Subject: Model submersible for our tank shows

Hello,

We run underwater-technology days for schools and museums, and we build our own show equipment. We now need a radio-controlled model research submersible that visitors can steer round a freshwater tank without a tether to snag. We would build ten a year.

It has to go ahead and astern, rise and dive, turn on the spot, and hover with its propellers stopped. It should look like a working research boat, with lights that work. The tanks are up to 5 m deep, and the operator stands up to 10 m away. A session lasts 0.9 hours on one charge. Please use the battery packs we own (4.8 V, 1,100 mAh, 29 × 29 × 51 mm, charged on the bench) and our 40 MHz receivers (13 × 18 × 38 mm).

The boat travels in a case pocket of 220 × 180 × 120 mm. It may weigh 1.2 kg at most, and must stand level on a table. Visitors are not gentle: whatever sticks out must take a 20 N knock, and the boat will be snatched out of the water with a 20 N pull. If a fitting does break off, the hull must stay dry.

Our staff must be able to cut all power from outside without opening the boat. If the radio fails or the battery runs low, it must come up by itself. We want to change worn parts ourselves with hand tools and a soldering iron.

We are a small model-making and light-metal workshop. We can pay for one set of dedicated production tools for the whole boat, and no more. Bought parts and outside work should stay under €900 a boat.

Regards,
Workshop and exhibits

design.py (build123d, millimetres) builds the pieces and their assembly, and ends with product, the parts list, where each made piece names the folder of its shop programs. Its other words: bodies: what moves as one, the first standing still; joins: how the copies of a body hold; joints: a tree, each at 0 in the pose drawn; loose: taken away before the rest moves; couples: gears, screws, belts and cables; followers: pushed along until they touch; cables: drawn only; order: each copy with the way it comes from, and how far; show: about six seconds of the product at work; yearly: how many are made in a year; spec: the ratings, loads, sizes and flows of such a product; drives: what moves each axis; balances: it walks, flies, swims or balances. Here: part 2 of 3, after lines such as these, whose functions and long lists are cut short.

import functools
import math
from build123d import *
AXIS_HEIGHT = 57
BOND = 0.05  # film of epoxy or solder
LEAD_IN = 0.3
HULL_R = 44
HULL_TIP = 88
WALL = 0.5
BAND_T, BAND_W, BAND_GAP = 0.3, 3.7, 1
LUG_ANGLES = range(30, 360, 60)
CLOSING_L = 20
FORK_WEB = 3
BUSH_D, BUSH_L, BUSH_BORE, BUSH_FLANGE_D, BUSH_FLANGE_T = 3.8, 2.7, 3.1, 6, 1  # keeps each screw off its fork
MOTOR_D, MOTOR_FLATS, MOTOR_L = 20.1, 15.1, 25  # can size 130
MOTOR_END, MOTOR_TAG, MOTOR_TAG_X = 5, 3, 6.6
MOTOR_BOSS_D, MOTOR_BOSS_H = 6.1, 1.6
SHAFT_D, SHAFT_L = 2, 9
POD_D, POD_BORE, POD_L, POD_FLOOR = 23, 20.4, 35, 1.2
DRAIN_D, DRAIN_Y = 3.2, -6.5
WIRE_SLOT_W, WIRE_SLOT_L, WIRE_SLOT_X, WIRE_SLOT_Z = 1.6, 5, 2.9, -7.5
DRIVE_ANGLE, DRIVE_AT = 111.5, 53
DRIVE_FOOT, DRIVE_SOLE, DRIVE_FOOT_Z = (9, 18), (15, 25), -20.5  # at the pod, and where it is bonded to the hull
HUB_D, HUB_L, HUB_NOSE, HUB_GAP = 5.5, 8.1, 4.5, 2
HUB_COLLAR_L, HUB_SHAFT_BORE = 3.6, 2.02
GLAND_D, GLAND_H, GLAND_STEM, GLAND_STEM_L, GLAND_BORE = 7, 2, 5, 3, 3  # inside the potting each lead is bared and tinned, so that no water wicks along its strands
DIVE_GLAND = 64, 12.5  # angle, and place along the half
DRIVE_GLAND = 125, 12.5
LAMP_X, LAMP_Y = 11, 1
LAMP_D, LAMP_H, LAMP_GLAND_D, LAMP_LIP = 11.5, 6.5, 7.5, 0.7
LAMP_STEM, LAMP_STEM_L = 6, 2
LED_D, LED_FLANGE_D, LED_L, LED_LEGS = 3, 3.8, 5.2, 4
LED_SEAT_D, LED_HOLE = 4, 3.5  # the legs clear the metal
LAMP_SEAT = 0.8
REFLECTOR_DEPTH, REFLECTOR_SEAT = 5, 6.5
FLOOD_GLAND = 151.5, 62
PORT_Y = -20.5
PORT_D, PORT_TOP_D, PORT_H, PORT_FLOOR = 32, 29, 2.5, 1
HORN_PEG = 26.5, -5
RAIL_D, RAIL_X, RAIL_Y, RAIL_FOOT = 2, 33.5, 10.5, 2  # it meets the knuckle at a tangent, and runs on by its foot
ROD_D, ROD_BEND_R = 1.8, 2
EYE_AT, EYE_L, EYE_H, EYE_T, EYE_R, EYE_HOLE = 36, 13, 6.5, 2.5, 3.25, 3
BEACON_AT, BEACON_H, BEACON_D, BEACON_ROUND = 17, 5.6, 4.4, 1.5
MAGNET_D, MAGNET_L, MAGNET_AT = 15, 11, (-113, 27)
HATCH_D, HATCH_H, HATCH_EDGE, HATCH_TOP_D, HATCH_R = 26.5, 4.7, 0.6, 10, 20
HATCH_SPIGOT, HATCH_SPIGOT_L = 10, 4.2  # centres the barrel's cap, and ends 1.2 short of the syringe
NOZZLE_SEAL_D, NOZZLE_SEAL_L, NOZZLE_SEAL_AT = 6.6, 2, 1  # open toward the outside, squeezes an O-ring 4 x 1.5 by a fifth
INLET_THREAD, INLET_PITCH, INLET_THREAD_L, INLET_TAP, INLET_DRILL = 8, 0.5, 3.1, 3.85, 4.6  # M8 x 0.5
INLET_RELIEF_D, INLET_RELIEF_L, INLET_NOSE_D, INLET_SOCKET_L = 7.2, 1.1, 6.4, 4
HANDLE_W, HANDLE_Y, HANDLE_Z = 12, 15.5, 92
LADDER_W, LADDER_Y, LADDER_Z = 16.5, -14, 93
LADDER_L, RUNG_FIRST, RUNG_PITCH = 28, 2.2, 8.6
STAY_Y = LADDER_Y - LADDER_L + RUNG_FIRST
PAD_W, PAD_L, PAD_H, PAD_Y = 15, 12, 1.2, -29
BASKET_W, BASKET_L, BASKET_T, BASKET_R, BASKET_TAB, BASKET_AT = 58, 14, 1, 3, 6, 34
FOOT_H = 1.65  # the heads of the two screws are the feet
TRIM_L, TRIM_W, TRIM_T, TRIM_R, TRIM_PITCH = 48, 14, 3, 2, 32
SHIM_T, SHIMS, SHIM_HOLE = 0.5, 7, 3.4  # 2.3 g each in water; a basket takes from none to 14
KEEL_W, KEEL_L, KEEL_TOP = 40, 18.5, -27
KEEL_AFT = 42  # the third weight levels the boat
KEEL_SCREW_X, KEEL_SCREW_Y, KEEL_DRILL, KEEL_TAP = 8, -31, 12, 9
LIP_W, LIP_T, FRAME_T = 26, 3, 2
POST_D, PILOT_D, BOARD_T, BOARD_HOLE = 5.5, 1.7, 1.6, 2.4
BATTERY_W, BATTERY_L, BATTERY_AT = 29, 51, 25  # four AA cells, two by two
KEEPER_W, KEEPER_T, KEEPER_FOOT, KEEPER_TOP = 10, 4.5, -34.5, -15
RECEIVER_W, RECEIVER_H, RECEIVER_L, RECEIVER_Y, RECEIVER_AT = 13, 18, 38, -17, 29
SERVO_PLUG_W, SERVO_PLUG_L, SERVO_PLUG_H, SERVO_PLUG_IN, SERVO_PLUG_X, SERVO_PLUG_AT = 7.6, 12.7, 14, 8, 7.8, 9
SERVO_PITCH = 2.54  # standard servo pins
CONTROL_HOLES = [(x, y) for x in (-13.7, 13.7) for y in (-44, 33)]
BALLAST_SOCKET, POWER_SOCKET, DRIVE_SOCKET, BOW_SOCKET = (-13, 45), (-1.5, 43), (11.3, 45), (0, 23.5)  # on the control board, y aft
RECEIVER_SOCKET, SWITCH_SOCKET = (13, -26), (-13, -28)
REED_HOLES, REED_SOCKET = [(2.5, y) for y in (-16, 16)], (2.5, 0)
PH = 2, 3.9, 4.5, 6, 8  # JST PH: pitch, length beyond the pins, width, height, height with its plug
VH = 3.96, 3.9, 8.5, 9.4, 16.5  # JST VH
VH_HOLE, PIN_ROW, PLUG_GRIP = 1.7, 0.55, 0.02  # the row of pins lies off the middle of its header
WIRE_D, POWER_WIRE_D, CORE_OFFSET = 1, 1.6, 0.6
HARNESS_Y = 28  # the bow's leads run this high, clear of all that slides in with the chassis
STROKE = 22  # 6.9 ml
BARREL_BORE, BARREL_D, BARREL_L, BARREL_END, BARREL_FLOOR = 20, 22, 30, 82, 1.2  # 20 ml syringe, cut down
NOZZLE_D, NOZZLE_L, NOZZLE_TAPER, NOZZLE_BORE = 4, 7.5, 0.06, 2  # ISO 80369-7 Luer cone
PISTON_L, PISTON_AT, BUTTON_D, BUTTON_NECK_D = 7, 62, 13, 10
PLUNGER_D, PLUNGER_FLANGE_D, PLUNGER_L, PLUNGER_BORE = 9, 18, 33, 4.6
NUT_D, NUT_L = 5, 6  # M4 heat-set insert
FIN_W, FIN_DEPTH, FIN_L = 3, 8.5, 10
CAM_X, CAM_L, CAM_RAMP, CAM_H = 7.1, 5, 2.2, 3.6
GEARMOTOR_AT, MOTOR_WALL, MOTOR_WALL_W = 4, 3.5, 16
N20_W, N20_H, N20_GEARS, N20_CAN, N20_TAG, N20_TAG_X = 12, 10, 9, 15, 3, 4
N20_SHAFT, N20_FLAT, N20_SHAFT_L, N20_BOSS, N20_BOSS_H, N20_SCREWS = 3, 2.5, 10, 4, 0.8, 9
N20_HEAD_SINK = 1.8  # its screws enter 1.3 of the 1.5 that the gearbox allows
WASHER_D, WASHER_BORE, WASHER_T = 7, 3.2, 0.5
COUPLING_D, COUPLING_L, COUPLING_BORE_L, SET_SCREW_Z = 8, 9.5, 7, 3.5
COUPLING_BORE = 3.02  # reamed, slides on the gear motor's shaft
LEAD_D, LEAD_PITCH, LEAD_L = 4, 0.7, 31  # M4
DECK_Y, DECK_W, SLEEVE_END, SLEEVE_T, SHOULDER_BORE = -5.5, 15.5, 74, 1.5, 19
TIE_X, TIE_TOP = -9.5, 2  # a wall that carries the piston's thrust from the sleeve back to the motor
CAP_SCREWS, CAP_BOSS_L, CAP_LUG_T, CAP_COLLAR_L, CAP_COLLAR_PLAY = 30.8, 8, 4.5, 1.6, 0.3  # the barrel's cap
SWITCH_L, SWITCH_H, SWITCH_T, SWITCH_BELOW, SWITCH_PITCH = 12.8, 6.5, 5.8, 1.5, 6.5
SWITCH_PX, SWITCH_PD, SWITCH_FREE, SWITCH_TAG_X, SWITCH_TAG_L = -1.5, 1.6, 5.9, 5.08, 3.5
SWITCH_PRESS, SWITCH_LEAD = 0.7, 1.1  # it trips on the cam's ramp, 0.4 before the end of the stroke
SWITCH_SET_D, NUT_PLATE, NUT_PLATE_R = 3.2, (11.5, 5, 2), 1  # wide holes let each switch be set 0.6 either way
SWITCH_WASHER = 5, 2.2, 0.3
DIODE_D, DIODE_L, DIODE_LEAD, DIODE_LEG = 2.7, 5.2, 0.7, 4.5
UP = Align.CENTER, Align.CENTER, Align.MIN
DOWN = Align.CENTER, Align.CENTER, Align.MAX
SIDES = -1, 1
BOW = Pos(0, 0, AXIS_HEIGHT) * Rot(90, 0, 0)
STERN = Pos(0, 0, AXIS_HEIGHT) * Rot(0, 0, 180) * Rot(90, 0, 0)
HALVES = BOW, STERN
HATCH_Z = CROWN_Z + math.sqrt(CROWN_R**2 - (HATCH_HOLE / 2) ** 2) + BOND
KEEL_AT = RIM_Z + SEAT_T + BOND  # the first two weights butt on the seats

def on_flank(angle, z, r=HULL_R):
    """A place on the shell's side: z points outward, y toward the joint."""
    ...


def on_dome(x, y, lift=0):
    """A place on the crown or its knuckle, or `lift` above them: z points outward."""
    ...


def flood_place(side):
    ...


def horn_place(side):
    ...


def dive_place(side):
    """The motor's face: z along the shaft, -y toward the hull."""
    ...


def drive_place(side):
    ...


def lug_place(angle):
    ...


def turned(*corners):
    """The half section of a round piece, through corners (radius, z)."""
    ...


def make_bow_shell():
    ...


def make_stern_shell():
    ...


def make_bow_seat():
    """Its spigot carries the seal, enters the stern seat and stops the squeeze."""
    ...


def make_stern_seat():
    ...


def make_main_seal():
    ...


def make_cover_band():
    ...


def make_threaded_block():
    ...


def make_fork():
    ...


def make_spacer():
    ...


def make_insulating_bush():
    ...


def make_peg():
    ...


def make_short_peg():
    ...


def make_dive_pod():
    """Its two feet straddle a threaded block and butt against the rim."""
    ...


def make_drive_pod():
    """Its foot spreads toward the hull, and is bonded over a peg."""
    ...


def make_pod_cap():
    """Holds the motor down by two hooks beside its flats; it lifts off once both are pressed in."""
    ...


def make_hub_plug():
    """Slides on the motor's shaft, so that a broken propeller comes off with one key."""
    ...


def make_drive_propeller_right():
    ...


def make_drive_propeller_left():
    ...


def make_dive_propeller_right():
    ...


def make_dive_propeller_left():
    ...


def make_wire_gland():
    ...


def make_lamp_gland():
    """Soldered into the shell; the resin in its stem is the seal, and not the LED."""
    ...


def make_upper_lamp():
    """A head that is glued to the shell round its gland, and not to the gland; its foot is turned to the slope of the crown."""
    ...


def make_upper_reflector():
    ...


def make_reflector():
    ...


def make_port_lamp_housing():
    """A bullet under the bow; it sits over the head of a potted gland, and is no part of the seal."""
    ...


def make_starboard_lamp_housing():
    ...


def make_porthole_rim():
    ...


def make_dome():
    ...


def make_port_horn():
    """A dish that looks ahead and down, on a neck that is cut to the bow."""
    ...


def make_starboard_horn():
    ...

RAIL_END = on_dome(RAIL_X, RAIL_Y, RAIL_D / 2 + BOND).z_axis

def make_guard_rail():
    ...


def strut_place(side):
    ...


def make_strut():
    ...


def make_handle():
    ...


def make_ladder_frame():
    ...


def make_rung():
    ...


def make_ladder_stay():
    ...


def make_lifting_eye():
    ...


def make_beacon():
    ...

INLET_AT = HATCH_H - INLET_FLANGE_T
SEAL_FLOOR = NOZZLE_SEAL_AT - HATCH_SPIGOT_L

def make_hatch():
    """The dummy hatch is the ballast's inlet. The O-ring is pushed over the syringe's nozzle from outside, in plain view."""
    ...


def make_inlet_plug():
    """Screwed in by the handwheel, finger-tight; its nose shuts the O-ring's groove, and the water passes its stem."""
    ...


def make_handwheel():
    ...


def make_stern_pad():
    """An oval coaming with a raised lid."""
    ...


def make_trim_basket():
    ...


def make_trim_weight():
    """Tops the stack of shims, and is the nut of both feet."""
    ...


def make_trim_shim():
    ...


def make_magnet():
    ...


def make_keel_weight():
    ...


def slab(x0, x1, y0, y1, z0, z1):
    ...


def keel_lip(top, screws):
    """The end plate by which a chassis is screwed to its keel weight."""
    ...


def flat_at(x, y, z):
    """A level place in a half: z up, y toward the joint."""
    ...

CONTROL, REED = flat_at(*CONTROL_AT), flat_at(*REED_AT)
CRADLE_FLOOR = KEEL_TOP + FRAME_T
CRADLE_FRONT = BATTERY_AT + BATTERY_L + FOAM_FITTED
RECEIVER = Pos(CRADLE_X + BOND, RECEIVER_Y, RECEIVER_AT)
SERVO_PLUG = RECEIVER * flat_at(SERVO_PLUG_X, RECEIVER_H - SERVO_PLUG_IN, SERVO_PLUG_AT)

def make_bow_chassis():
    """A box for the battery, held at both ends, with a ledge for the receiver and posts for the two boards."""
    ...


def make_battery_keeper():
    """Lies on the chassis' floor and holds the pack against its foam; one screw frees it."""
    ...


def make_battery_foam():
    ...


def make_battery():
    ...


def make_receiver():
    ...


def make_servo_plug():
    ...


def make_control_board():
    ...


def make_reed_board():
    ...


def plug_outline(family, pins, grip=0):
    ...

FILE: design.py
def socket(family, pins):
    pitch, ends, width, height = family[:4]
    with BuildPart() as shroud:
        Box((pins - 1) * pitch + ends, width, height, align=UP)
        extrude(Pos(0, 0, 1.5) * plug_outline(family, pins), height, mode=Mode.SUBTRACT)
    return shroud.part


def plug(family, pins):
    pitch, ends, width, height, mated = family
    with BuildPart() as housing:
        extrude(Pos(0, 0, 1.5) * plug_outline(family, pins, PLUG_GRIP), mated - 1.5)
        with Locations((0, 0, mated)):
            Box((pins - 1) * pitch + ends, width - 1, 1, align=DOWN)  # grip
    return housing.part


def make_small_socket():
    return socket(PH, 2)


def make_small_plug():
    return plug(PH, 2)


def make_drive_socket():
    return socket(PH, 4)


def make_drive_plug():
    return plug(PH, 4)


def make_bow_socket():
    return socket(PH, 12)


def make_bow_plug():
    return plug(PH, 12)


def make_signal_socket():
    return socket(PH, 7)


def make_signal_plug():
    return plug(PH, 7)


def make_power_socket():
    return socket(VH, 2)


def make_power_plug():
    return plug(VH, 2)


def on_board(board, at, angle=0):
    return BOW * board * Pos(*at, BOARD_T) * Rot(0, 0, angle)


# Every plug that is pulled in service stands outside the bow's mouth once the halves are parted
BALLAST_PLUG, POWER_PLUG, DRIVE_PLUG, BOW_PLUG = (on_board(CONTROL, at) for at in (BALLAST_SOCKET, POWER_SOCKET, DRIVE_SOCKET, BOW_SOCKET))
SIGNAL_PLUG = on_board(CONTROL, RECEIVER_SOCKET, 90)
SMALL_PLUGS = BALLAST_PLUG, on_board(CONTROL, SWITCH_SOCKET, 90), on_board(REED, REED_SOCKET, 90)

BARREL_AT = BARREL_END - BARREL_FLOOR - BARREL_L
PLUNGER_AT = PISTON_AT - PLUNGER_L
COUPLING_AT = GEARMOTOR_AT + MOTOR_WALL + WASHER_T
SWITCH_X = CAM_X - SWITCH_PRESS + SWITCH_FREE


def switch_place(end):
    """The limit switch at the full (-1) or the empty (1) end of the stroke; its plunger faces the cam."""
    return flat_at(SWITCH_X, DECK_Y, PLUNGER_AT + CAM_L / 2 + end * (STROKE / 2 + SWITCH_LEAD) + SWITCH_PX) * Rot(0, 0, 90)


SWITCH_SCREWS = [switch_place(end) * Pos(side * SWITCH_PITCH / 2, 0) for end in SIDES for side in SIDES]


SLEEVE_BORE = BARREL_D + 0.3


def make_ballast_frame():
    """Carries the gear motor, the guide for the plunger's fin, the limit switches and the syringe in one line. The piston's thrust closes within it."""
    start, mouth, end = KEEL_AT - LIP_T, BARREL_AT - FRAME_T, SLEEVE_END
    guide, bore, tie, foot = FIN_W / 2 + 0.25, SLEEVE_BORE / 2, TIE_X - FRAME_T, KEEL_AFT + KEEL_L
    with BuildPart() as frame:
        add(keel_lip(DECK_Y, SIDES))
        add(slab(-LIP_W / 2, LIP_W / 2, KEEL_TOP, CRADLE_FLOOR, start, foot))
        add(slab(-FRAME_T / 2, FRAME_T / 2, CRADLE_FLOOR, DECK_Y - FRAME_T, start, foot))
        add(slab(-LIP_W / 3, LIP_W / 3, CRADLE_FLOOR, DECK_Y - FRAME_T, mouth, BARREL_AT))
        add(slab(-guide - FRAME_T, guide + FRAME_T, -FIN_DEPTH - 0.5 - FRAME_T, DECK_Y, start, mouth))
        add(slab(tie, DECK_W, DECK_Y - FRAME_T, DECK_Y, start, mouth))
        add(slab(tie, TIE_X, DECK_Y, TIE_TOP, start, mouth))
        for x, top in ((tie, TIE_TOP), (-MOTOR_WALL_W / 2, N20_H / 2)):
            add(slab(x, MOTOR_WALL_W / 2, DECK_Y - 2 * FRAME_T, top, GEARMOTOR_AT, GEARMOTOR_AT + MOTOR_WALL))
        with Locations((0, 0, mouth)):
            Cylinder(bore + SLEEVE_T, end - mouth, align=UP)
        with BuildSketch(Plane.XY.offset(end)):
            SlotCenterToCenter(CAP_SCREWS, POST_D)
            with GridLocations(CAP_SCREWS, 0, 2, 1):
                Circle(PILOT_D / 2, mode=Mode.SUBTRACT)
        extrude(amount=-CAP_BOSS_L)
        with Locations(*SWITCH_SCREWS):
            Cylinder(SWITCH_SET_D / 2, FRAME_T, align=DOWN, mode=Mode.SUBTRACT)
        revolve(turned((0, mouth), (SHOULDER_BORE / 2, mouth), (SHOULDER_BORE / 2, BARREL_AT), (bore, BARREL_AT), (bore, end - 0.5), (bore + 0.5, end), (0, end)), Axis.Z, mode=Mode.SUBTRACT)
        add(slab(-guide, guide, -FIN_DEPTH - 0.5, DECK_Y, KEEL_AT + FRAME_T, mouth), mode=Mode.SUBTRACT)
        with Locations((0, 0, GEARMOTOR_AT)):
            Cylinder(N20_BOSS / 2 + 0.15, MOTOR_WALL, align=UP, mode=Mode.SUBTRACT)
        with Locations((0, 0, GEARMOTOR_AT + MOTOR_WALL)), GridLocations(N20_SCREWS, 0, 2, 1):
            CounterBoreHole(1.9 / 2, 3.5 / 2, N20_HEAD_SINK, MOTOR_WALL)
    return frame.part


def make_barrel_cap():
    """Holds the barrel against the frame's shoulder; its collar slides on the hatch's spigot, so that the nozzle bears no side load."""
    bore, pilot, skirt = SLEEVE_BORE / 2, (HATCH_SPIGOT + CAP_COLLAR_PLAY) / 2 - BOND, BARREL_END - SLEEVE_END
    top = skirt + FRAME_T + CAP_COLLAR_L
    with BuildPart() as cap:
        with BuildSketch():
            SlotCenterToCenter(CAP_SCREWS, POST_D)
            with GridLocations(CAP_SCREWS, 0, 2, 1):
                Circle(BOARD_HOLE / 2, mode=Mode.SUBTRACT)
        extrude(amount=CAP_LUG_T)
        Cylinder(bore + SLEEVE_T, skirt + FRAME_T, align=UP)
        Cylinder(pilot + SLEEVE_T, top, align=UP)
        revolve(turned((0, 0), (bore + 0.5, 0), (bore, 0.5), (bore, skirt), (pilot, skirt), (pilot, top - 0.5), (pilot + 0.5, top), (0, top)), Axis.Z, mode=Mode.SUBTRACT)
    return cap.part


def make_syringe_barrel():
    top, bore, nozzle = BARREL_L + BARREL_FLOOR, BARREL_BORE / 2, NOZZLE_D / 2
    with BuildPart() as barrel:
        revolve(turned((bore, 0), (BARREL_D / 2 - LEAD_IN, 0), (BARREL_D / 2, LEAD_IN), (BARREL_D / 2, top - 0.5), (BARREL_D / 2 - 0.5, top),
                       (nozzle + NOZZLE_TAPER * NOZZLE_L / 2, top), (nozzle, top + NOZZLE_L - LEAD_IN),
                       (nozzle - LEAD_IN, top + NOZZLE_L), (NOZZLE_BORE / 2, top + NOZZLE_L), (NOZZLE_BORE / 2, BARREL_L), (bore, BARREL_L)), Axis.Z)
    return barrel.part


def make_syringe_piston():
    rib, neck, button = BARREL_BORE / 2, BUTTON_NECK_D / 2, BUTTON_D / 2
    with BuildPart() as piston:
        revolve(turned((neck, 0), (rib - 0.5, 0), (rib, 0.5), (rib, 2), (rib - 0.7, 2.7), (rib - 0.7, PISTON_L - 2.7), (rib, PISTON_L - 2), (rib, PISTON_L - 0.5),
                       (rib - 0.5, PISTON_L), (0, PISTON_L), (0, 4), (button, 4), (button, 2), (neck, 2)), Axis.Z)
    return piston.part


def make_plunger():
    """Its button snaps into the rubber piston; the fin keeps it from turning, and the cam works the limit switches."""
    tube, flange, neck, button = PLUNGER_D / 2, PLUNGER_FLANGE_D / 2, BUTTON_NECK_D / 2 - 0.1, BUTTON_D / 2 - 0.1
    with BuildPart() as plunger:
        revolve(turned((0, 0), (tube, 0), (tube, PLUNGER_L - FRAME_T), (flange, PLUNGER_L - FRAME_T), (flange, PLUNGER_L), (neck, PLUNGER_L),
                       (neck, PLUNGER_L + 2), (button, PLUNGER_L + 2), (button, PLUNGER_L + 2.8), (button - 1.2, PLUNGER_L + 4), (0, PLUNGER_L + 4)), Axis.Z)
        add(slab(-FIN_W / 2, FIN_W / 2, -FIN_DEPTH, 0, 0, FIN_L))
        with BuildSketch(Plane.XZ.offset(-DECK_Y - SWITCH_T / 2)):
            with BuildLine():
                Polyline((0, 0), (CAM_X - 1, 0), (CAM_X, CAM_RAMP), (CAM_X, CAM_L - CAM_RAMP), (CAM_X - 1, CAM_L), (0, CAM_L), close=True)
            make_face()
        extrude(amount=CAM_H / 2, both=True)
        Cylinder(NUT_D / 2, NUT_L, align=UP, mode=Mode.SUBTRACT)
        Cylinder(PLUNGER_BORE / 2, PLUNGER_L, align=UP, mode=Mode.SUBTRACT)
        with Locations((0, 0, PLUNGER_L - 5)):
            Cylinder(2, PLUNGER_D, rotation=(0, 90, 0), mode=Mode.SUBTRACT)  # lets the powder out
    return plunger.part


def make_plunger_nut():
    with BuildPart() as nut:
        Cylinder(NUT_D / 2, NUT_L, align=DOWN)
        Cylinder(LEAD_D / 2, NUT_L, align=DOWN, mode=Mode.SUBTRACT)
    return nut.part


LEAD_RELIEF_D, LEAD_RELIEF_L = 3, 1.5


def make_lead_screw():
    hub, lead, end = COUPLING_D / 2, LEAD_D / 2, COUPLING_L + LEAD_L
    with BuildPart() as screw:
        revolve(turned((0, COUPLING_BORE_L), (COUPLING_BORE / 2, COUPLING_BORE_L), (COUPLING_BORE / 2, LEAD_IN), (COUPLING_BORE / 2 + LEAD_IN, 0), (hub - LEAD_IN, 0), (hub, LEAD_IN),
                       (hub, COUPLING_L - LEAD_IN), (hub - LEAD_IN, COUPLING_L), (LEAD_RELIEF_D / 2, COUPLING_L), (LEAD_RELIEF_D / 2, COUPLING_L + LEAD_RELIEF_L),
                       (lead, COUPLING_L + LEAD_RELIEF_L), (lead, end - 0.5), (lead - 0.5, end), (0, end)), Axis.Z)
        with Locations(Pos(0, 0, SET_SCREW_Z) * Rot(-90, 0, 0)):
            Cylinder(2 / 2, hub, align=UP, mode=Mode.SUBTRACT)  # M2
    return screw.part


def washer(d, bore, thickness):
    with BuildPart() as ring:
        Cylinder(d / 2, thickness, align=UP)
        Hole(bore / 2)
    return ring.part


def make_thrust_washer():
    return washer(WASHER_D, WASHER_BORE, WASHER_T)


def make_switch_washer():
    return washer(*SWITCH_WASHER)


def make_nozzle_seal():
    with BuildPart() as ring:
        Torus((NOZZLE_D + 1.5) / 2, 1.5 / 2)
    return ring.part


def motor_section(d, flats, z):
    with BuildSketch(Plane.XY.offset(z)) as section:
        Circle(d / 2)
        Rectangle(d + 1, flats, mode=Mode.INTERSECT)
    return section.sketch


def make_thruster_motor():
    with BuildPart() as motor:
        extrude(motor_section(MOTOR_D, MOTOR_FLATS, 0), MOTOR_END - MOTOR_L)
        fillet(motor.faces().sort_by(Axis.Z)[-1].edges(), 0.9)
        extrude(motor_section(MOTOR_D - 1, MOTOR_FLATS - 1, MOTOR_END - MOTOR_L), -MOTOR_END)
        Cylinder(MOTOR_BOSS_D / 2, MOTOR_BOSS_H, align=UP)
        Cylinder(SHAFT_D / 2 + 0.02, 2 * MOTOR_BOSS_H + 2, mode=Mode.SUBTRACT)
        with Locations((0, 0, -MOTOR_L)):
            Cylinder(MOTOR_BOSS_D / 2, MOTOR_TAG / 2, align=DOWN)
            with GridLocations(2 * MOTOR_TAG_X, 0, 2, 1):
                Box(0.4, 2, MOTOR_TAG, align=DOWN)
    return motor.part


def make_thruster_shaft():
    with BuildPart() as shaft:
        with Locations((0, 0, SHAFT_L)):
            Cylinder(SHAFT_D / 2, SHAFT_L + MOTOR_BOSS_H + 0.9, align=DOWN)
        chamfer(shaft.edges().group_by(Axis.Z)[-1], 0.2)
    return shaft.part


def make_gear_motor():
    with BuildPart() as motor:
        Box(N20_W, N20_H, 1.5, align=DOWN)
        with Locations((0, 0, 1 - N20_GEARS)):
            Box(N20_W, N20_H, 1, align=DOWN)
        with Locations(*[(side * (N20_W / 2 - 1.1), side * (1.1 - N20_H / 2), -0.5) for side in SIDES]):
            Cylinder(1, N20_GEARS - 1, align=DOWN)
        with Locations((-1.8, -1.8, 0.8 - N20_GEARS)):
            Cylinder(2.9, 3.2, align=UP)
        Cylinder(N20_BOSS / 2, N20_BOSS_H, align=UP)
        Cylinder(N20_SHAFT / 2 + 0.03, 4, mode=Mode.SUBTRACT)
        with GridLocations(N20_SCREWS, 0, 2, 1):
            Cylinder(1.6 / 2, 4, mode=Mode.SUBTRACT)  # M1.6
        extrude(motor_section(N20_W, N20_H, -N20_GEARS), -N20_CAN)
        with Locations((0, 0, -N20_GEARS - N20_CAN)):
            Cylinder(2.5, 1, align=DOWN)
            with GridLocations(2 * N20_TAG_X, 0, 2, 1):
                Box(0.4, 1.8, N20_TAG, align=DOWN)
    return motor.part


def make_gear_motor_shaft():
    with BuildPart() as shaft:
        with Locations((0, 0, -4.5)):
            Cylinder(N20_SHAFT / 2, N20_SHAFT_L + 4.5, align=UP)
        with Locations((0, N20_FLAT - N20_SHAFT / 2, N20_BOSS_H + 0.2)):
            Box(N20_SHAFT, N20_SHAFT, N20_SHAFT_L, align=(Align.CENTER, Align.MIN, Align.MIN), mode=Mode.SUBTRACT)
        with BuildSketch(Plane.XY.offset(-4.5)):
            Circle(3.3)
            with PolarLocations(3.5, 22):
                Rectangle(0.9, 0.5)
        extrude(amount=2.8)
    return shaft.part


SWITCH_TOP = SWITCH_H - SWITCH_BELOW


def make_limit_switch():
    with BuildPart() as case:
        with Locations((0, SWITCH_TOP - SWITCH_H / 2)):
            Box(SWITCH_L, SWITCH_H, SWITCH_T, align=UP)
        chamfer(case.edges().filter_by(Axis.Z), 0.4)
        with GridLocations(SWITCH_PITCH, 0, 2, 1):
            Hole(2 / 2)
        with Locations((SWITCH_PX, SWITCH_TOP - 1, SWITCH_T / 2)):
            Cylinder(SWITCH_PD / 2 + 0.05, 2.4, rotation=(90, 0, 0), mode=Mode.SUBTRACT)
    return case.part


def make_switch_terminals():
    with BuildPart() as tags:
        with Locations((0, -SWITCH_BELOW - SWITCH_TAG_L / 2, SWITCH_T / 2)), GridLocations(SWITCH_TAG_X, 0, 3, 1):
            Box(0.5, SWITCH_TAG_L, 1.2)
    return tags.part


def make_nut_plate():
    """Lies under the deck and slides with its switch."""
    with BuildPart() as plate:
        with BuildSketch():
            RectangleRounded(*NUT_PLATE[:2], NUT_PLATE_R)
            with GridLocations(SWITCH_PITCH, 0, 2, 1):
                Circle(2 / 2, mode=Mode.SUBTRACT)  # M2
        extrude(amount=NUT_PLATE[2])
    return plate.part


def make_switch_button():
    foot = SWITCH_TOP - 1.2
    with BuildPart() as button:
        with Locations((SWITCH_PX, (SWITCH_FREE + foot) / 2, SWITCH_T / 2)):
            Cylinder(SWITCH_PD / 2, SWITCH_FREE - foot, rotation=(90, 0, 0))
        fillet(button.edges().group_by(Axis.Y)[-1], SWITCH_PD / 5)
    return button.part


DIODE = Pos(0, -SWITCH_BELOW - DIODE_LEG - 1, SWITCH_T / 2 - 0.6 - DIODE_LEAD / 2)


def make_diode():
    with BuildPart() as diode:
        with BuildLine() as lead:
            FilletPolyline((-SWITCH_TAG_X, DIODE_LEG), (-SWITCH_TAG_X, 0), (SWITCH_TAG_X, 0), (SWITCH_TAG_X, DIODE_LEG), radius=1)
        with BuildSketch(Plane((-SWITCH_TAG_X, DIODE_LEG, 0), z_dir=(0, 1, 0))):
            Circle(DIODE_LEAD / 2)
        sweep(path=lead.line)
        Cylinder(DIODE_D / 2, DIODE_L, rotation=(0, 90, 0))
    return diode.part


LED_LEG_X = 1.25


def make_led():
    with BuildPart() as led:
        Cylinder(LED_D / 2, LED_L, align=UP)
        fillet(led.edges().group_by(Axis.Z)[-1], LED_D / 2 - 0.1)
        Cylinder(LED_FLANGE_D / 2, 1, align=UP)
        with GridLocations(2 * LED_LEG_X, 0, 2, 1):
            Box(0.5, 0.5, LED_LEGS, align=DOWN)
    return led.part


def make_potting():
    with BuildPart() as resin:
        with BuildSketch(Plane.XY.offset(-GLAND_STEM_L)):
            Circle(GLAND_BORE / 2 - 0.02)
            with GridLocations(0, 2 * CORE_OFFSET, 1, 2):
                Circle(WIRE_D / 2 + 0.02, mode=Mode.SUBTRACT)
        extrude(amount=GLAND_STEM_L + GLAND_H)
    return resin.part


def make_lamp_potting():
    with BuildPart() as resin:
        with BuildSketch(Plane.XY.offset(-LAMP_STEM_L)):
            Circle(LED_HOLE / 2 - 0.02)
            with GridLocations(2 * LED_LEG_X, 0, 2, 1):
                Rectangle(0.5, 0.5, mode=Mode.SUBTRACT)
        extrude(amount=LAMP_STEM_L + LAMP_SEAT)
    return resin.part


def screw(d, length, head_d, head_h, key, crown):
    """A standard screw with a hexagon socket, or with a cross recess if it has no key."""
    with BuildPart() as part:
        Cylinder(head_d / 2, head_h, align=UP)
        fillet(part.edges().group_by(Axis.Z)[-1], crown)
        Cylinder(d / 2, length, align=DOWN)
        chamfer(part.edges().group_by(Axis.Z)[0], d / 8)
        with BuildSketch(Plane.XY.offset(head_h)):
            if key:
                RegularPolygon(key / 2, 6, major_radius=False)
            else:
                Rectangle(head_d / 2, d / 4)
                Rectangle(d / 4, head_d / 2)
        extrude(amount=-0.55 * head_h, mode=Mode.SUBTRACT)
    return part.part


def make_closing_screw():
    return screw(3, CLOSING_L, 5.5, 3, 2.5, 0.3)


def make_chassis_screw():
    return screw(3, 10, 5.5, 3, 2.5, 0.3)


def make_keeper_screw():
    return screw(3, 12, 5.5, 3, 2.5, 0.3)


def make_foot_screw():
    return screw(3, 12, 5.7, FOOT_H, 2, 1.3)


def make_board_screw():
    return screw(2.2, 6.5, 4.2, 1.8, None, 1)


def make_cap_screw():
    return screw(2.2, 9.5, 4.2, 1.8, None, 1)


def make_switch_screw():
    return screw(2, 10, 4, 1.6, None, 0.8)


def make_motor_screw():
    return screw(1.6, 3, 3.2, 1.3, None, 0.7)


def set_screw(length):
    with BuildPart() as part:
        Cylinder(2 / 2, length, align=DOWN)
        chamfer(part.edges().group_by(Axis.Z)[0], 0.25)
        with BuildSketch():
            RegularPolygon(0.9 / 2, 6, major_radius=False)
        extrude(amount=-0.4 * length, mode=Mode.SUBTRACT)
    return part.part


def make_set_screw():
    return set_screw(3)


def make_hub_screw():
    return set_screw(2)


PODS = [*[BOW * dive_place(side) for side in SIDES], *[STERN * drive_place(-side) for side in SIDES]]  # dive, then drive; starboard first
FLOOD_GLANDS = [BOW * on_flank(side * FLOOD_GLAND[0], FLOOD_GLAND[1]) for side in SIDES]
GLANDS = [*[BOW * on_flank(side * DIVE_GLAND[0], DIVE_GLAND[1]) for side in SIDES], *[STERN * on_flank(-side * DRIVE_GLAND[0], DRIVE_GLAND[1]) for side in SIDES],
          *[place * Rot(0, 0, 90) for place in FLOOD_GLANDS]]
UPPER_LAMPS = [BOW * on_dome(side * LAMP_X, LAMP_Y) for side in SIDES]
LOWER_LAMPS = [BOW * flood_place(side) for side in SIDES]
LEDS = [*[place * Pos(0, 0, LAMP_SEAT) for place in UPPER_LAMPS],
        *[place * Pos(0, 0, -REFLECTOR_SEAT) * Rot(0, 0, side * (180 - FLOOD_GLAND[0])) for place, side in zip(LOWER_LAMPS, SIDES)]]
BASKETS = [Pos(0, end * BASKET_AT, FOOT_H) for end in SIDES]
SWITCHES = [STERN * switch_place(end) for end in SIDES]
PORTHOLE = BOW * on_dome(0, PORT_Y)
PAD = STERN * on_dome(0, PAD_Y)
MAGNET = BOW * on_flank(*MAGNET_AT)
PEGS = [*[STERN * on_flank(-side * DRIVE_ANGLE, DRIVE_AT + DRIVE_FOOT_Z) for side in SIDES], MAGNET, BOW * Pos(0, 0, HULL_TIP - WALL - BOND) * Rot(180, 0, 0)]
SHORT_PEGS = [*[BOW * on_dome(side * HORN_PEG[0], HORN_PEG[1]) for side in SIDES], PORTHOLE, PAD]
HATCH = STERN * Pos(0, 0, HATCH_Z)
GEARMOTOR = STERN * Pos(0, 0, GEARMOTOR_AT)
HUB = Pos(0, 0, HUB_GAP + HUB_COLLAR_L)


def at(place, x=0, y=0, z=0):
    return (place * Pos(x, y, z)).position


def way(place, x=0, y=0, z=1):
    return [round(v, 4) for v in at(place, x, y, z) - at(place)]


def wire(d, colour, *corners):
    """A lead from corner to corner, each corner rounded to 3.5 diameters."""
    through = [(corners[0], corners[1] - corners[0])]
    for before, corner, after in zip(corners, corners[1:], corners[2:]):
        a, b = (corner - before).normalized(), (after - corner).normalized()
        reach = 3.5 * d * math.tan(math.radians(a.get_angle(b)) / 2)
        through += [(corner - a * reach, a), (corner + b * reach, b)]
    through.append((corners[-1], corners[-1] - corners[-2]))
    return {"d": d, "finish": f"{colour} plastic", "through": [["hull", [round(v, 2) for v in p], [round(v, 3) for v in t.normalized()]] for p, t in through]}


def into(place, family, pin, height):
    """The last two corners of a lead that comes down into a plug from `height` above the hull's axis; pins count in half pitches from the middle."""
    end = at(place, pin * family[0] / 2, 0, family[4])
    return [Vector(end.X, end.Y, AXIS_HEIGHT + height), end]


def harness(pin, z):
    """From z on, the bow's twelve leads run side by side to one plug: dive motor, lower lamp and upper lamp of each side."""
    return [at(BOW, pin * PH[0] / 2, HARNESS_Y, z), *into(BOW_PLUG, PH, pin, HARNESS_Y)]


def dive_lead(n, side, core):
    pod, gland, x, y = PODS[n], GLANDS[n], core * WIRE_SLOT_X, -core * side * CORE_OFFSET
    channel, low, z = -(MOTOR_FLATS + POD_BORE) / 4, -MOTOR_L - MOTOR_TAG - 3.8, DIVE_GLAND[1] - y
    return wire(WIRE_D, "yellow", at(pod, core * MOTOR_TAG_X, 0, -MOTOR_L - MOTOR_TAG), at(pod, core * MOTOR_TAG_X, 0, low), at(pod, x / 2, channel, low),
                at(pod, x, channel, WIRE_SLOT_Z - 1.5), at(pod, x, -13.5, -5.3), at(gland, 0, y, 8), at(gland, 0, y, -6.6),
                at(BOW * on_flank(side * 42, z, 38.5)), *harness(10 * side - core, z))


def drive_lead(n, side, core):
    """With a turn under the motor, so that this can be drawn out and unsoldered, and a loop in the stern half, so that the halves can be parted."""
    pod, gland, x, y, tag = PODS[n], GLANDS[n], -core * CORE_OFFSET, -core * side * CORE_OFFSET, 0.6 - MOTOR_L - MOTOR_TAG
    top, end = into(DRIVE_PLUG, PH, 2 * side - core, HARNESS_Y)
    return wire(WIRE_D, "yellow", at(pod, core * MOTOR_TAG_X, 1, tag), at(pod, 0, 8.6, tag - 2 - x), at(pod, -core * 8.6, 0, tag - 3), at(pod, x, DRAIN_Y, tag - 2.5),
                at(pod, x, DRAIN_Y, DRIVE_GLAND[1] - DRIVE_AT - y), at(gland, 0, y, 11), at(gland, 0, y, -9),
                at(STERN, -side * (31 + y), 6, 16 - y), at(STERN, -side * (27 + y), 22, 62 + y), at(STERN, -top.X, HARNESS_Y, 62 + y), top, end)


def upper_lamp_lead(n, side, core):
    x = side * LAMP_X + core * CORE_OFFSET
    return wire(WIRE_D, "red" if core > 0 else "black", at(LEDS[n], core * LED_LEG_X, 0.25, 0.4 - LED_LEGS), at(BOW, x, 14, 83), at(BOW, x, HARNESS_Y, 74), *harness(2 * side + core, 50))


def lower_lamp_lead(n, side, core):
    gland, x, arch = FLOOD_GLANDS[n - 2], -core * CORE_OFFSET, GLAND_H + 3.5
    wall = [at(BOW * on_flank(side * angle, z + side * x, 39.3)) for angle, z in ((125, 59), (95, 54), (62, 49), (32, 43))]
    return wire(WIRE_D, "red" if core > 0 else "black", at(LEDS[n], core * LED_LEG_X, -0.25, 0.4 - LED_LEGS), at(gland, x, -7, arch), at(gland, x, 0, arch),
                at(gland, x, 0, -7.4 - side * x), *wall, *harness(6 * side + core, 30 + side * x))


def switch_tag(n, pin, reach):
    """A lead lies on its tag and leaves it outboard, under the chassis' arm."""
    return [at(SWITCHES[n], pin * SWITCH_TAG_X, 1 - SWITCH_BELOW - SWITCH_TAG_L - out, SWITCH_T / 2 + 0.6 + WIRE_D / 2) for out in (0, reach)]


def gearmotor_tag(side):
    tag = -N20_GEARS - N20_CAN - N20_TAG + 0.8
    return [at(GEARMOTOR, side * (N20_TAG_X + 0.2), 0, tag), at(GEARMOTOR, side * 8.5, 0, tag)]


def ballast_loop(core):
    top, end = into(BALLAST_PLUG, PH, -core, 23)
    return [at(STERN, 23 + core, 8, 72 + core), at(STERN, -top.X, 23, 72 + core), top, end]


def battery_lead(core):
    """Aft of the board, then forward under its port arm; the pack comes out with its leads and plug."""
    top, end = into(POWER_PLUG, VH, core, 33)
    behind, spread = -top.Y - 11.5, core * 0.9
    return wire(POWER_WIRE_D, "red" if core < 0 else "black", at(BOW, 11, -9 + spread, BATTERY_AT), at(BOW, 12.5, -9 + spread, 3), at(BOW, 21.5, -6 + spread, -10),
                at(BOW, 22 - spread, 15 + spread, behind), at(BOW, top.X, 15 + spread, behind), at(BOW, top.X, 33, behind), top, end)


def receiver_leads():
    """Five signals from the outer row of pins, then plus and minus."""
    pins = [("white", 1, n - 2, 23.5) for n in range(5)] + [("red", 0, 1, 22.3), ("black", -1, 2, 22.3)]
    for n, (colour, row, channel, height) in enumerate(pins):
        top, end = into(SIGNAL_PLUG, PH, 2 * n - 6, height)
        start = at(BOW * SERVO_PLUG, row * SERVO_PITCH, channel * SERVO_PITCH, SERVO_PLUG_H)
        yield wire(WIRE_D, colour, start, Vector(start.X, start.Y, top.Z), top, end)


def aerial():
    """It crosses the joint and lies loose along the stern shell, so that the two halves of the hull, which no metal joins, are the two arms of a dipole."""
    turns = [at(STERN * on_flank(sense * angle, z, HULL_R - 2)) for sense, z in ((1, 30), (-1, 42)) for angle in range(-105, 106, 21)]
    return wire(WIRE_D, "white", at(BOW * RECEIVER, 9, 6), at(BOW * RECEIVER, 9, 6, -RECEIVER_AT - 22), *turns)


if __name__ == "__main__":
    block, fork, closing_screw, keel, chassis_screw = make_threaded_block(), make_fork(), make_closing_screw(), make_keel_weight(), make_chassis_screw()
    dive_pod, drive_pod, cap, motor, shaft = make_dive_pod(), make_drive_pod(), make_pod_cap(), make_thruster_motor(), make_thruster_shaft()
    gland, lamp_gland, potting, upper_lamp, reflector, led = make_wire_gland(), make_lamp_gland(), make_potting(), make_upper_lamp(), make_reflector(), make_led()
    strut, rung, basket, trim_weight, foot_screw = make_strut(), make_rung(), make_trim_basket(), make_trim_weight(), make_foot_screw()
    small_socket, small_plug, board_screw, cap_screw, hub_screw = make_small_socket(), make_small_plug(), make_board_screw(), make_cap_screw(), make_hub_screw()
    bush, long_peg, short_peg, upper_reflector, lamp_potting, shim = make_insulating_bush(), make_peg(), make_short_peg(), make_upper_reflector(), make_lamp_potting(), make_trim_shim()
    switch, button, diode, switch_screw, motor_screw = make_limit_switch(), make_switch_button(), make_diode(), make_switch_screw(), make_motor_screw()
    spacer, hub_plug, stay, terminals, nut_plate, switch_washer = make_spacer(), make_hub_plug(), make_ladder_stay(), make_switch_terminals(), make_nut_plate(), make_switch_washer()
    assembly = Compound(children=[
        BOW * make_bow_shell(),  # Bow shell-1
        STERN * make_stern_shell(),  # Stern shell-1
        BOW * make_bow_seat(),  # Bow seat-1
        STERN * make_stern_seat(),  # Stern seat-1
        BOW * make_main_seal(),  # Main seal-1
        BOW * Rot(0, 0, BAND_GAP / 2 - 90) * make_cover_band(),  # Cover band-1
        *[BOW * lug_place(angle) * block for angle in LUG_ANGLES],  # Threaded block
        *[BOW * lug_place(angle) * Rot(180, 0, 0) * spacer for angle in LUG_ANGLES],  # Spacer
        *[STERN * lug_place(-angle) * fork for angle in LUG_ANGLES],  # Fork
        *[STERN * lug_place(-angle) * Pos(0, 0, FORK_WEB) * bush for angle in LUG_ANGLES],  # Insulating bush
        *[STERN * lug_place(-angle) * Pos(0, 0, FORK_WEB + BUSH_FLANGE_T) * closing_screw for angle in LUG_ANGLES],  # Closing screw
        *[place * long_peg for place in PEGS],  # Peg
        *[place * short_peg for place in SHORT_PEGS],  # Short peg
        *[place * dive_pod for place in PODS[:2]],  # Dive pod
        *[place * drive_pod for place in PODS[2:]],  # Drive pod
        *[place * motor for place in PODS],  # Thruster motor
        *[place * shaft for place in PODS],  # Thruster shaft
        *[place * cap for place in PODS],  # Pod cap
        *[place * HUB * hub_plug for place in PODS],  # Hub plug
        *[place * HUB * flat_at(0, SHAFT_D / 2 + 2, -HUB_COLLAR_L / 2) * hub_screw for place in PODS],  # Hub screw
        PODS[0] * HUB * make_dive_propeller_right(),  # Dive propeller right-1
        PODS[1] * HUB * make_dive_propeller_left(),  # Dive propeller left-1
        PODS[2] * HUB * make_drive_propeller_right(),  # Drive propeller right-1
        PODS[3] * HUB * make_drive_propeller_left(),  # Drive propeller left-1
        *[place * gland for place in GLANDS],  # Wire gland
        *[place * potting for place in GLANDS],  # Potting
        *[place * lamp_gland for place in UPPER_LAMPS],  # Lamp gland
        *[place * upper_lamp for place in UPPER_LAMPS],  # Upper lamp
        *[place * Pos(0, 0, LAMP_H) * upper_reflector for place in UPPER_LAMPS],  # Upper reflector
        *[place * lamp_potting for place in UPPER_LAMPS],  # Lamp potting
        LOWER_LAMPS[0] * make_starboard_lamp_housing(),  # Starboard lamp housing-1

        LOWER_LAMPS[1] * make_port_lamp_housing(),  # Port lamp housing-1
        *[place * reflector for place in LOWER_LAMPS],  # Reflector
        *[place * led for place in LEDS],  # LED
        BOW * horn_place(-1) * make_starboard_horn(),  # Starboard horn-1
        BOW * horn_place(1) * make_port_horn(),  # Port horn-1
        PORTHOLE * make_porthole_rim(),  # Porthole rim-1
        PORTHOLE * Pos(0, 0, PORT_FLOOR + 2 * BOND) * make_dome(),  # Dome-1
        BOW * Pos(0, RAIL_Y, RAIL_END.position.Z) * make_guard_rail(),  # Guard rail-1
        *[BOW * strut_place(side) * strut for side in SIDES],  # Strut
        BOW * Pos(-EYE_T / 2, HULL_R, EYE_AT) * Rot(0, 90, 0) * make_lifting_eye(),  # Lifting eye-1
        BOW * on_flank(0, BEACON_AT) * make_beacon(),  # Beacon-1
        MAGNET * make_magnet(),  # Switch magnet-1
        HATCH * make_hatch(),  # Hatch-1
        HATCH * Pos(0, 0, INLET_AT) * make_inlet_plug(),  # Inlet plug-1
        HATCH * Pos(0, 0, HATCH_H) * make_handwheel(),  # Handwheel-1
        STERN * Pos(0, HANDLE_Y, HANDLE_Z) * make_handle(),  # Handle-1
        STERN * Pos(0, LADDER_Y, LADDER_Z) * make_ladder_frame(),  # Ladder frame-1
        *[STERN * Pos(0, LADDER_Y - RUNG_FIRST - n * RUNG_PITCH, LADDER_Z) * rung for n in range(3)],  # Rung
        *[STERN * Pos(side * LADDER_W / 2, STAY_Y, LADDER_Z - ROD_D / 2) * stay for side in SIDES],  # Ladder stay
        PAD * make_stern_pad(),  # Stern pad-1
        *[place * basket for place in BASKETS],  # Trim basket
        *[place * Pos(0, 0, BASKET_T + n * SHIM_T) * shim for place in BASKETS for n in range(SHIMS)],  # Trim shim
        *[place * Pos(0, 0, BASKET_T + SHIMS * SHIM_T) * trim_weight for place in BASKETS],  # Trim weight
        *[place * Pos(side * TRIM_PITCH / 2, 0) * Rot(180, 0, 0) * foot_screw for place in BASKETS for side in SIDES],  # Foot screw
        *[half * Pos(0, KEEL_TOP, z) * keel for half, z in ((BOW, KEEL_AT), (STERN, KEEL_AT), (STERN, KEEL_AFT))],  # Keel weight
        *[half * Pos(side * KEEL_SCREW_X, KEEL_SCREW_Y, KEEL_AT - LIP_T) * Rot(180, 0, 0) * chassis_screw for half in HALVES for side in SIDES],  # Chassis screw
        BOW * make_bow_chassis(),  # Bow chassis-1
        BOW * Pos(0, CRADLE_FLOOR + BATTERY_W / 2, BATTERY_AT) * make_battery(),  # Battery-1
        BOW * Pos(0, CRADLE_FLOOR + BATTERY_W / 2, CRADLE_FRONT) * make_battery_foam(),  # Battery foam-1
        BOW * make_battery_keeper(),  # Battery keeper-1
        BOW * Pos(0, KEEL_SCREW_Y, KEEL_AT - LIP_T - KEEPER_T) * Rot(180, 0, 0) * make_keeper_screw(),  # Keeper screw-1
        BOW * RECEIVER * make_receiver(),  # Receiver-1
        BOW * SERVO_PLUG * make_servo_plug(),  # Servo plug-1
        BOW * REED * make_reed_board(),  # Reed board-1
        BOW * CONTROL * make_control_board(),  # Control board-1
        *[BOW * board * Pos(*hole, BOARD_T) * board_screw for board, holes in ((REED, REED_HOLES), (CONTROL, CONTROL_HOLES)) for hole in holes],  # Board screw
        *[place * small_socket for place in SMALL_PLUGS],  # Small socket
        *[place * small_plug for place in SMALL_PLUGS],  # Small plug
        POWER_PLUG * make_power_socket(),  # Power socket-1
        POWER_PLUG * make_power_plug(),  # Power plug-1
        DRIVE_PLUG * make_drive_socket(),  # Drive socket-1
        DRIVE_PLUG * make_drive_plug(),  # Drive plug-1
        BOW_PLUG * make_bow_socket(),  # Bow socket-1
        BOW_PLUG * make_bow_plug(),  # Bow plug-1
        SIGNAL_PLUG * make_signal_socket(),  # Signal socket-1
        SIGNAL_PLUG * make_signal_plug(),  # Signal plug-1
        STERN * make_ballast_frame(),  # Ballast frame-1
        GEARMOTOR * make_gear_motor(),  # Gear motor-1
        GEARMOTOR * make_gear_motor_shaft(),  # Gear motor shaft-1
        *[GEARMOTOR * Pos(side * N20_SCREWS / 2, 0, MOTOR_WALL - N20_HEAD_SINK) * motor_screw for side in SIDES],  # Motor screw
        GEARMOTOR * Pos(0, 0, MOTOR_WALL) * make_thrust_washer(),  # Thrust washer-1
        STERN * Pos(0, 0, COUPLING_AT) * make_lead_screw(),  # Lead screw-1
        STERN * flat_at(0, N20_FLAT - N20_SHAFT / 2 + 3, COUPLING_AT + SET_SCREW_Z) * make_set_screw(),  # Set screw-1
        STERN * Pos(0, 0, PLUNGER_AT) * make_plunger(),  # Plunger-1
        STERN * Pos(0, 0, PLUNGER_AT + NUT_L) * make_plunger_nut(),  # Plunger nut-1
        STERN * Pos(0, 0, PISTON_AT) * make_syringe_piston(),  # Syringe piston-1
        STERN * Pos(0, 0, BARREL_AT) * make_syringe_barrel(),  # Syringe barrel-1
        STERN * Pos(0, 0, SLEEVE_END) * make_barrel_cap(),  # Barrel cap-1
        *[STERN * Pos(side * CAP_SCREWS / 2, 0, SLEEVE_END + CAP_LUG_T) * cap_screw for side in SIDES],  # Cap screw
        HATCH * Pos(0, 0, SEAL_FLOOR + NOZZLE_SEAL_L / 2) * make_nozzle_seal(),  # Nozzle seal-1
        *[place * switch for place in SWITCHES],  # Limit switch
        *[place * button for place in SWITCHES],  # Switch button
        *[place * terminals for place in SWITCHES],  # Switch terminals
        *[place * Pos(0, 0, -FRAME_T - NUT_PLATE[2]) * nut_plate for place in SWITCHES],  # Nut plate
        *[place * DIODE * diode for place in SWITCHES],  # Diode
        *[STERN * place * Pos(0, 0, SWITCH_T) * switch_washer for place in SWITCH_SCREWS],  # Switch washer
        *[STERN * place * Pos(0, 0, SWITCH_T + SWITCH_WASHER[2]) * switch_screw for place in SWITCH_SCREWS],  # Switch screw
    ])


def copies(name, *numbers):
    return [f"{name}-{n}" for n in numbers]


def put(names, source=None, travel=40, **more):
    step = {"put": [names] if isinstance(names, str) else names, **more}
    return {**step, "from": source, "travel": travel} if source else step


def group(name, steps, source=None, travel=40, **more):
    return [{"group": name, "steps": steps}, put(f"@{name}", source, travel, **more)]


def made(name, material, finish, **more):
    return {name: {"folder": name.lower().replace(" ", "_"), "material": material, "finish": finish, **more}}


def bought(name, what, material=None, finish=None, grams=None, **more):
    given = {"material": material, "finish": finish, "grams": grams}
    return {name: {"bought": what, **{key: value for key, value in given.items() if value}, **more}}


def thread(male, d, pitch, start, end):
    return {"male": male, "d": d, "pitch": pitch, "from": start, "to": end}


YELLOW, BLACK = "#e6ec3a paint", "black plastic"
AHEAD, ASTERN, ABOVE, BELOW = [0, -1, 0], [0, 1, 0], [0, 0, 1], [0, 0, -1]
THRUSTER = "small brushed DC motor 130, 9 V, 12500 rpm"
N20 = "micro metal gear motor N20, 6 V, 100 rpm"
SYRINGE = "syringe 20 ml with Luer nozzle, barrel cut to 30 mm"
MICROSWITCH = "subminiature microswitch 12.8 x 6.5 x 5.8, 1 A 125 V, PCB"
PROPELLERS = {"starboard dive": "Dive propeller right-1", "port dive": "Dive propeller left-1", "starboard drive": "Drive propeller right-1", "port drive": "Drive propeller left-1"}
POD_COPIES = *copies("Dive pod", 1, 2), *copies("Drive pod", 1, 2)
HOUSINGS = "Starboard lamp housing-1", "Port lamp housing-1"
HORNS = "Starboard horn-1", "Port horn-1"
LUGS = range(1, 7)
PLUGS = ("Small", 1), ("Small", 2), ("Small", 3), ("Power", 1), ("Drive", 1), ("Bow", 1), ("Signal", 1)


def thruster(n):
    """Motor and cap go into the pod, and come out, as one; the propeller is set on the shaft by its screw."""
    out, back, aside = way(PODS[n - 1]), way(PODS[n - 1], z=-1), way(PODS[n - 1], 0, 1, 0)
    return [put(POD_COPIES[n - 1], aside, 30),
            *group(f"thruster {n}", [put([f"Thruster motor-{n}", f"Thruster shaft-{n}"]), put(f"Pod cap-{n}", out, 25)], out),
            *group(f"propeller {n}", [put([*PROPELLERS.values()][n - 1]), put(f"Hub plug-{n}", back, 10)], out, 20), put(f"Hub screw-{n}", aside, 10)]


def lamps(n):
    upper, lower = way(LEDS[n - 1]), way(LEDS[n + 1])
    return [put(f"LED-{n}", upper, 20), put(f"Upper lamp-{n}", upper, 20), put(f"Upper reflector-{n}", upper, 20), put(HOUSINGS[n - 1], way(FLOOD_GLANDS[n - 1]), 20),
            *group(f"lower lamp {n}", [put(f"Reflector-{n}"), put(f"LED-{n + 2}", lower, 20)], lower, 20)]


def studs(name, places, *numbers):
    return [put(f"{name}-{n}", way(places[n - 1]), 15) for n in numbers]


def trim(n, source):
    first, *others = copies("Trim shim", *range((n - 1) * SHIMS + 1, n * SHIMS + 1))
    return group(f"trim {n}", [put(first), *[put(plate, ABOVE, 5) for plate in (*others, f"Trim weight-{n}")]], source, 16)


product = {
    "name": "Model submersible",
    "yearly": 10,
    "pieces": {
        **made("Bow shell", "steel DC01", YELLOW), **made("Stern shell", "steel DC01", YELLOW),
        **made("Bow seat", "phenolic laminate", YELLOW), **made("Stern seat", "phenolic laminate", YELLOW),
        **made("Cover band", "aluminium 5052-H32", YELLOW, flexible=True),
        **made("Threaded block", "brass C360", YELLOW), **made("Fork", "brass C360", YELLOW), **made("Spacer", "phenolic laminate", YELLOW),
        **made("Peg", "brass C360", YELLOW), **made("Short peg", "brass C360", YELLOW), **made("Beacon", "brass C360", YELLOW),
        **made("Dive pod", "PA12", YELLOW), **made("Drive pod", "PA12", YELLOW), **made("Pod cap", "PA12", YELLOW),
        **made("Dive propeller right", "PA12", BLACK), **made("Dive propeller left", "PA12", BLACK),
        **made("Drive propeller right", "PA12", BLACK), **made("Drive propeller left", "PA12", BLACK),
        **made("Hub plug", "brass C360", "black paint"), **made("Wire gland", "brass C360", YELLOW), **made("Lamp gland", "brass C360", YELLOW),
        **made("Upper lamp", "brass C360", "black paint"), **made("Upper reflector", "aluminium 6061-T6", "aluminium"), **made("Reflector", "aluminium 6061-T6", "aluminium"),
        **made("Starboard lamp housing", "resin", BLACK), **made("Port lamp housing", "resin", BLACK),
        **made("Starboard horn", "resin", BLACK), **made("Port horn", "resin", BLACK),
        **made("Porthole rim", "resin", BLACK), **made("Dome", "acrylic", "clear"),
        **made("Guard rail", "brass C260", YELLOW), **made("Strut", "brass C260", YELLOW), **made("Lifting eye", "brass C260", "black paint"),
        **made("Hatch", "brass C360", YELLOW, threads=[thread(False, INLET_THREAD, INLET_PITCH, [0, 0, INLET_AT], [0, 0, INLET_AT - INLET_TAP])]),
        **made("Inlet plug", "brass C360", "brass", threads=[thread(True, INLET_THREAD, INLET_PITCH, [0, 0, -INLET_THREAD_L], [0, 0, -INLET_RELIEF_L])]),
        **made("Handwheel", "PA12", BLACK), **made("Stern pad", "resin", YELLOW),
        **made("Handle", "brass C260", YELLOW), **made("Ladder frame", "brass C260", YELLOW), **made("Rung", "brass C260", YELLOW), **made("Ladder stay", "brass C260", YELLOW),
        **made("Trim basket", "brass C260", "black paint"), **made("Trim weight", "stainless steel 304", "stainless steel"), **made("Trim shim", "stainless steel 304", "stainless steel"),
        **made("Keel weight", "mild steel S235", "zinc steel"),
        **made("Bow chassis", "PA12", "white plastic"), **made("Battery keeper", "PA12", "white plastic"),
        **made("Ballast frame", "PA12", "white plastic"), **made("Barrel cap", "PA12", "white plastic"), **made("Plunger", "PA12", "white plastic"),
        **made("Lead screw", "stainless steel 303", "stainless steel", threads=[thread(True, LEAD_D, LEAD_PITCH, [0, 0, COUPLING_L + LEAD_RELIEF_L], [0, 0, COUPLING_L + LEAD_L])]),
        **made("Nut plate", "stainless steel 304", "stainless steel"),
        **made("Control board", "FR4", "green plastic"), **made("Reed board", "FR4", "green plastic"),
        **bought("Main seal", "silicone tube 5 x 2, spliced into a sealing ring", "silicone", "white rubber", 5),
        **bought("Nozzle seal", "ORING 4x1.5", "rubber EPDM"),
        **bought("Potting", "epoxy potting resin", "epoxy", YELLOW, 0.03), **bought("Lamp potting", "epoxy potting resin for a lamp", "epoxy", "grey plastic", 0.04),
        **bought("Insulating bush", "insulating shoulder washer M3, 3.1 x 3.8 x 2.7, flange 6 x 1, glass-filled nylon", "PA6-GF30", "grey plastic", 0.04),
        **bought("Thruster motor", THRUSTER, "steel", "zinc steel", 16.6), **bought("Thruster shaft", THRUSTER, "steel", "steel", 0.27),
        **bought("Gear motor", N20, "steel", "zinc steel", 8.5, threads=[thread(False, 1.6, 0.35, [side * N20_SCREWS / 2, 0, 0], [side * N20_SCREWS / 2, 0, -1.5]) for side in SIDES]),
        **bought("Gear motor shaft", N20, "steel", "steel", 1.5),
        **bought("Syringe barrel", SYRINGE, "PP", "clear", 2.3), **bought("Syringe piston", SYRINGE, "rubber EPDM", "black rubber", 1.9),
        **bought("Limit switch", MICROSWITCH, "pbt", BLACK, 0.45), **bought("Switch button", MICROSWITCH, "pbt", "red plastic", 0.01),
        **bought("Switch terminals", MICROSWITCH, "brass", "silver-plated", 0.066),
        **bought("Diode", "diode 1N5819, 1 A 40 V", "copper", BLACK, 0.3),
        **bought("Thrust washer", "ptfe washer M3, 3.2 x 7 x 0.5", "PTFE", "white plastic", 0.03),
        **bought("Plunger nut", "INSERT M4x6"),
        **bought("LED", "LED 3", finish="clear"),
        **bought("Switch magnet", "ring magnet 15 x 6 x 11, epoxy coated", "neodymium magnet", "blackened steel", 12.2),
        **bought("Battery", "NiCd battery pack, 4 AA cells, 4.8 V 1100 mAh", "steel", "blue plastic", 112),
        **bought("Battery foam", "self-adhesive foam pad 20 x 20 x 2", "foam", "black rubber", 0.1),
        **bought("Receiver", "radio receiver 40 MHz FM, 8 channels, 4.8 V 10 mA", "ABS", BLACK, 12),
        **bought("Servo plug", "servo plug housing 3 x 5, 2.54 mm pitch", "PA6", BLACK, 1.2),
        **bought("Small socket", "JST PH header B2B-PH-K, 2 pins, 2 A", "PA6", "white plastic", 0.15), **bought("Small plug", "JST PH plug PHR-2, 2 pins, 2 A", "PA6", "white plastic", 0.1),
        **bought("Drive socket", "JST PH header B4B-PH-K, 4 pins, 2 A", "PA6", "white plastic", 0.25), **bought("Drive plug", "JST PH plug PHR-4, 4 pins, 2 A", "PA6", "white plastic", 0.2),
        **bought("Bow socket", "JST PH header B12B-PH-K, 12 pins, 2 A", "PA6", "white plastic", 0.7), **bought("Bow plug", "JST PH plug PHR-12, 12 pins, 2 A", "PA6", "white plastic", 0.5),
        **bought("Signal socket", "JST PH header B7B-PH-K, 7 pins, 2 A", "PA6", "white plastic", 0.4), **bought("Signal plug", "JST PH plug PHR-7, 7 pins, 2 A", "PA6", "white plastic", 0.3),
        **bought("Power socket", "JST VH header B2P-VH, 2 pins, 10 A", "PA6", "white plastic", 0.6), **bought("Power plug", "JST VH plug VHR-2N, 2 pins, 10 A", "PA6", "white plastic", 0.9),
        **bought("Closing screw", f"ISO4762 M3x{CLOSING_L}", "stainless steel 304", "stainless steel"),
        **bought("Foot screw", "ISO7380 M3x12", "stainless steel 304", "stainless steel"), **bought("Hub screw", "ISO4026 M2x2", "stainless steel 304", "stainless steel"),
        **bought("Chassis screw", "ISO4762 M3x10"), **bought("Keeper screw", "ISO4762 M3x12"), **bought("Board screw", "TAPPING 2.2x6.5"), **bought("Cap screw", "TAPPING 2.2x9.5"),
        **bought("Switch screw", "ISO7045 M2x10"), **bought("Switch washer", "ISO7089 M2"),
        # these two are set with thread-locker
        **bought("Motor screw", "ISO7045 M1.6x3"), **bought("Set screw", "ISO4026 M2x3"),
    },
    "bodies": {
        "hull": ["Bow shell-1"],
        **{name: [copy, f"Hub plug-{n}", f"Hub screw-{n}", f"Thruster shaft-{n}"] for n, (name, copy) in enumerate(PROPELLERS.items(), 1)},
        "lead screw": ["Gear motor shaft-1", "Lead screw-1", "Set screw-1"],
        "piston": ["Plunger-1", "Plunger nut-1", "Syringe piston-1"],
        "full button": ["Switch button-1"], "empty button": ["Switch button-2"],
        "magnet": ["Switch magnet-1"],
    },
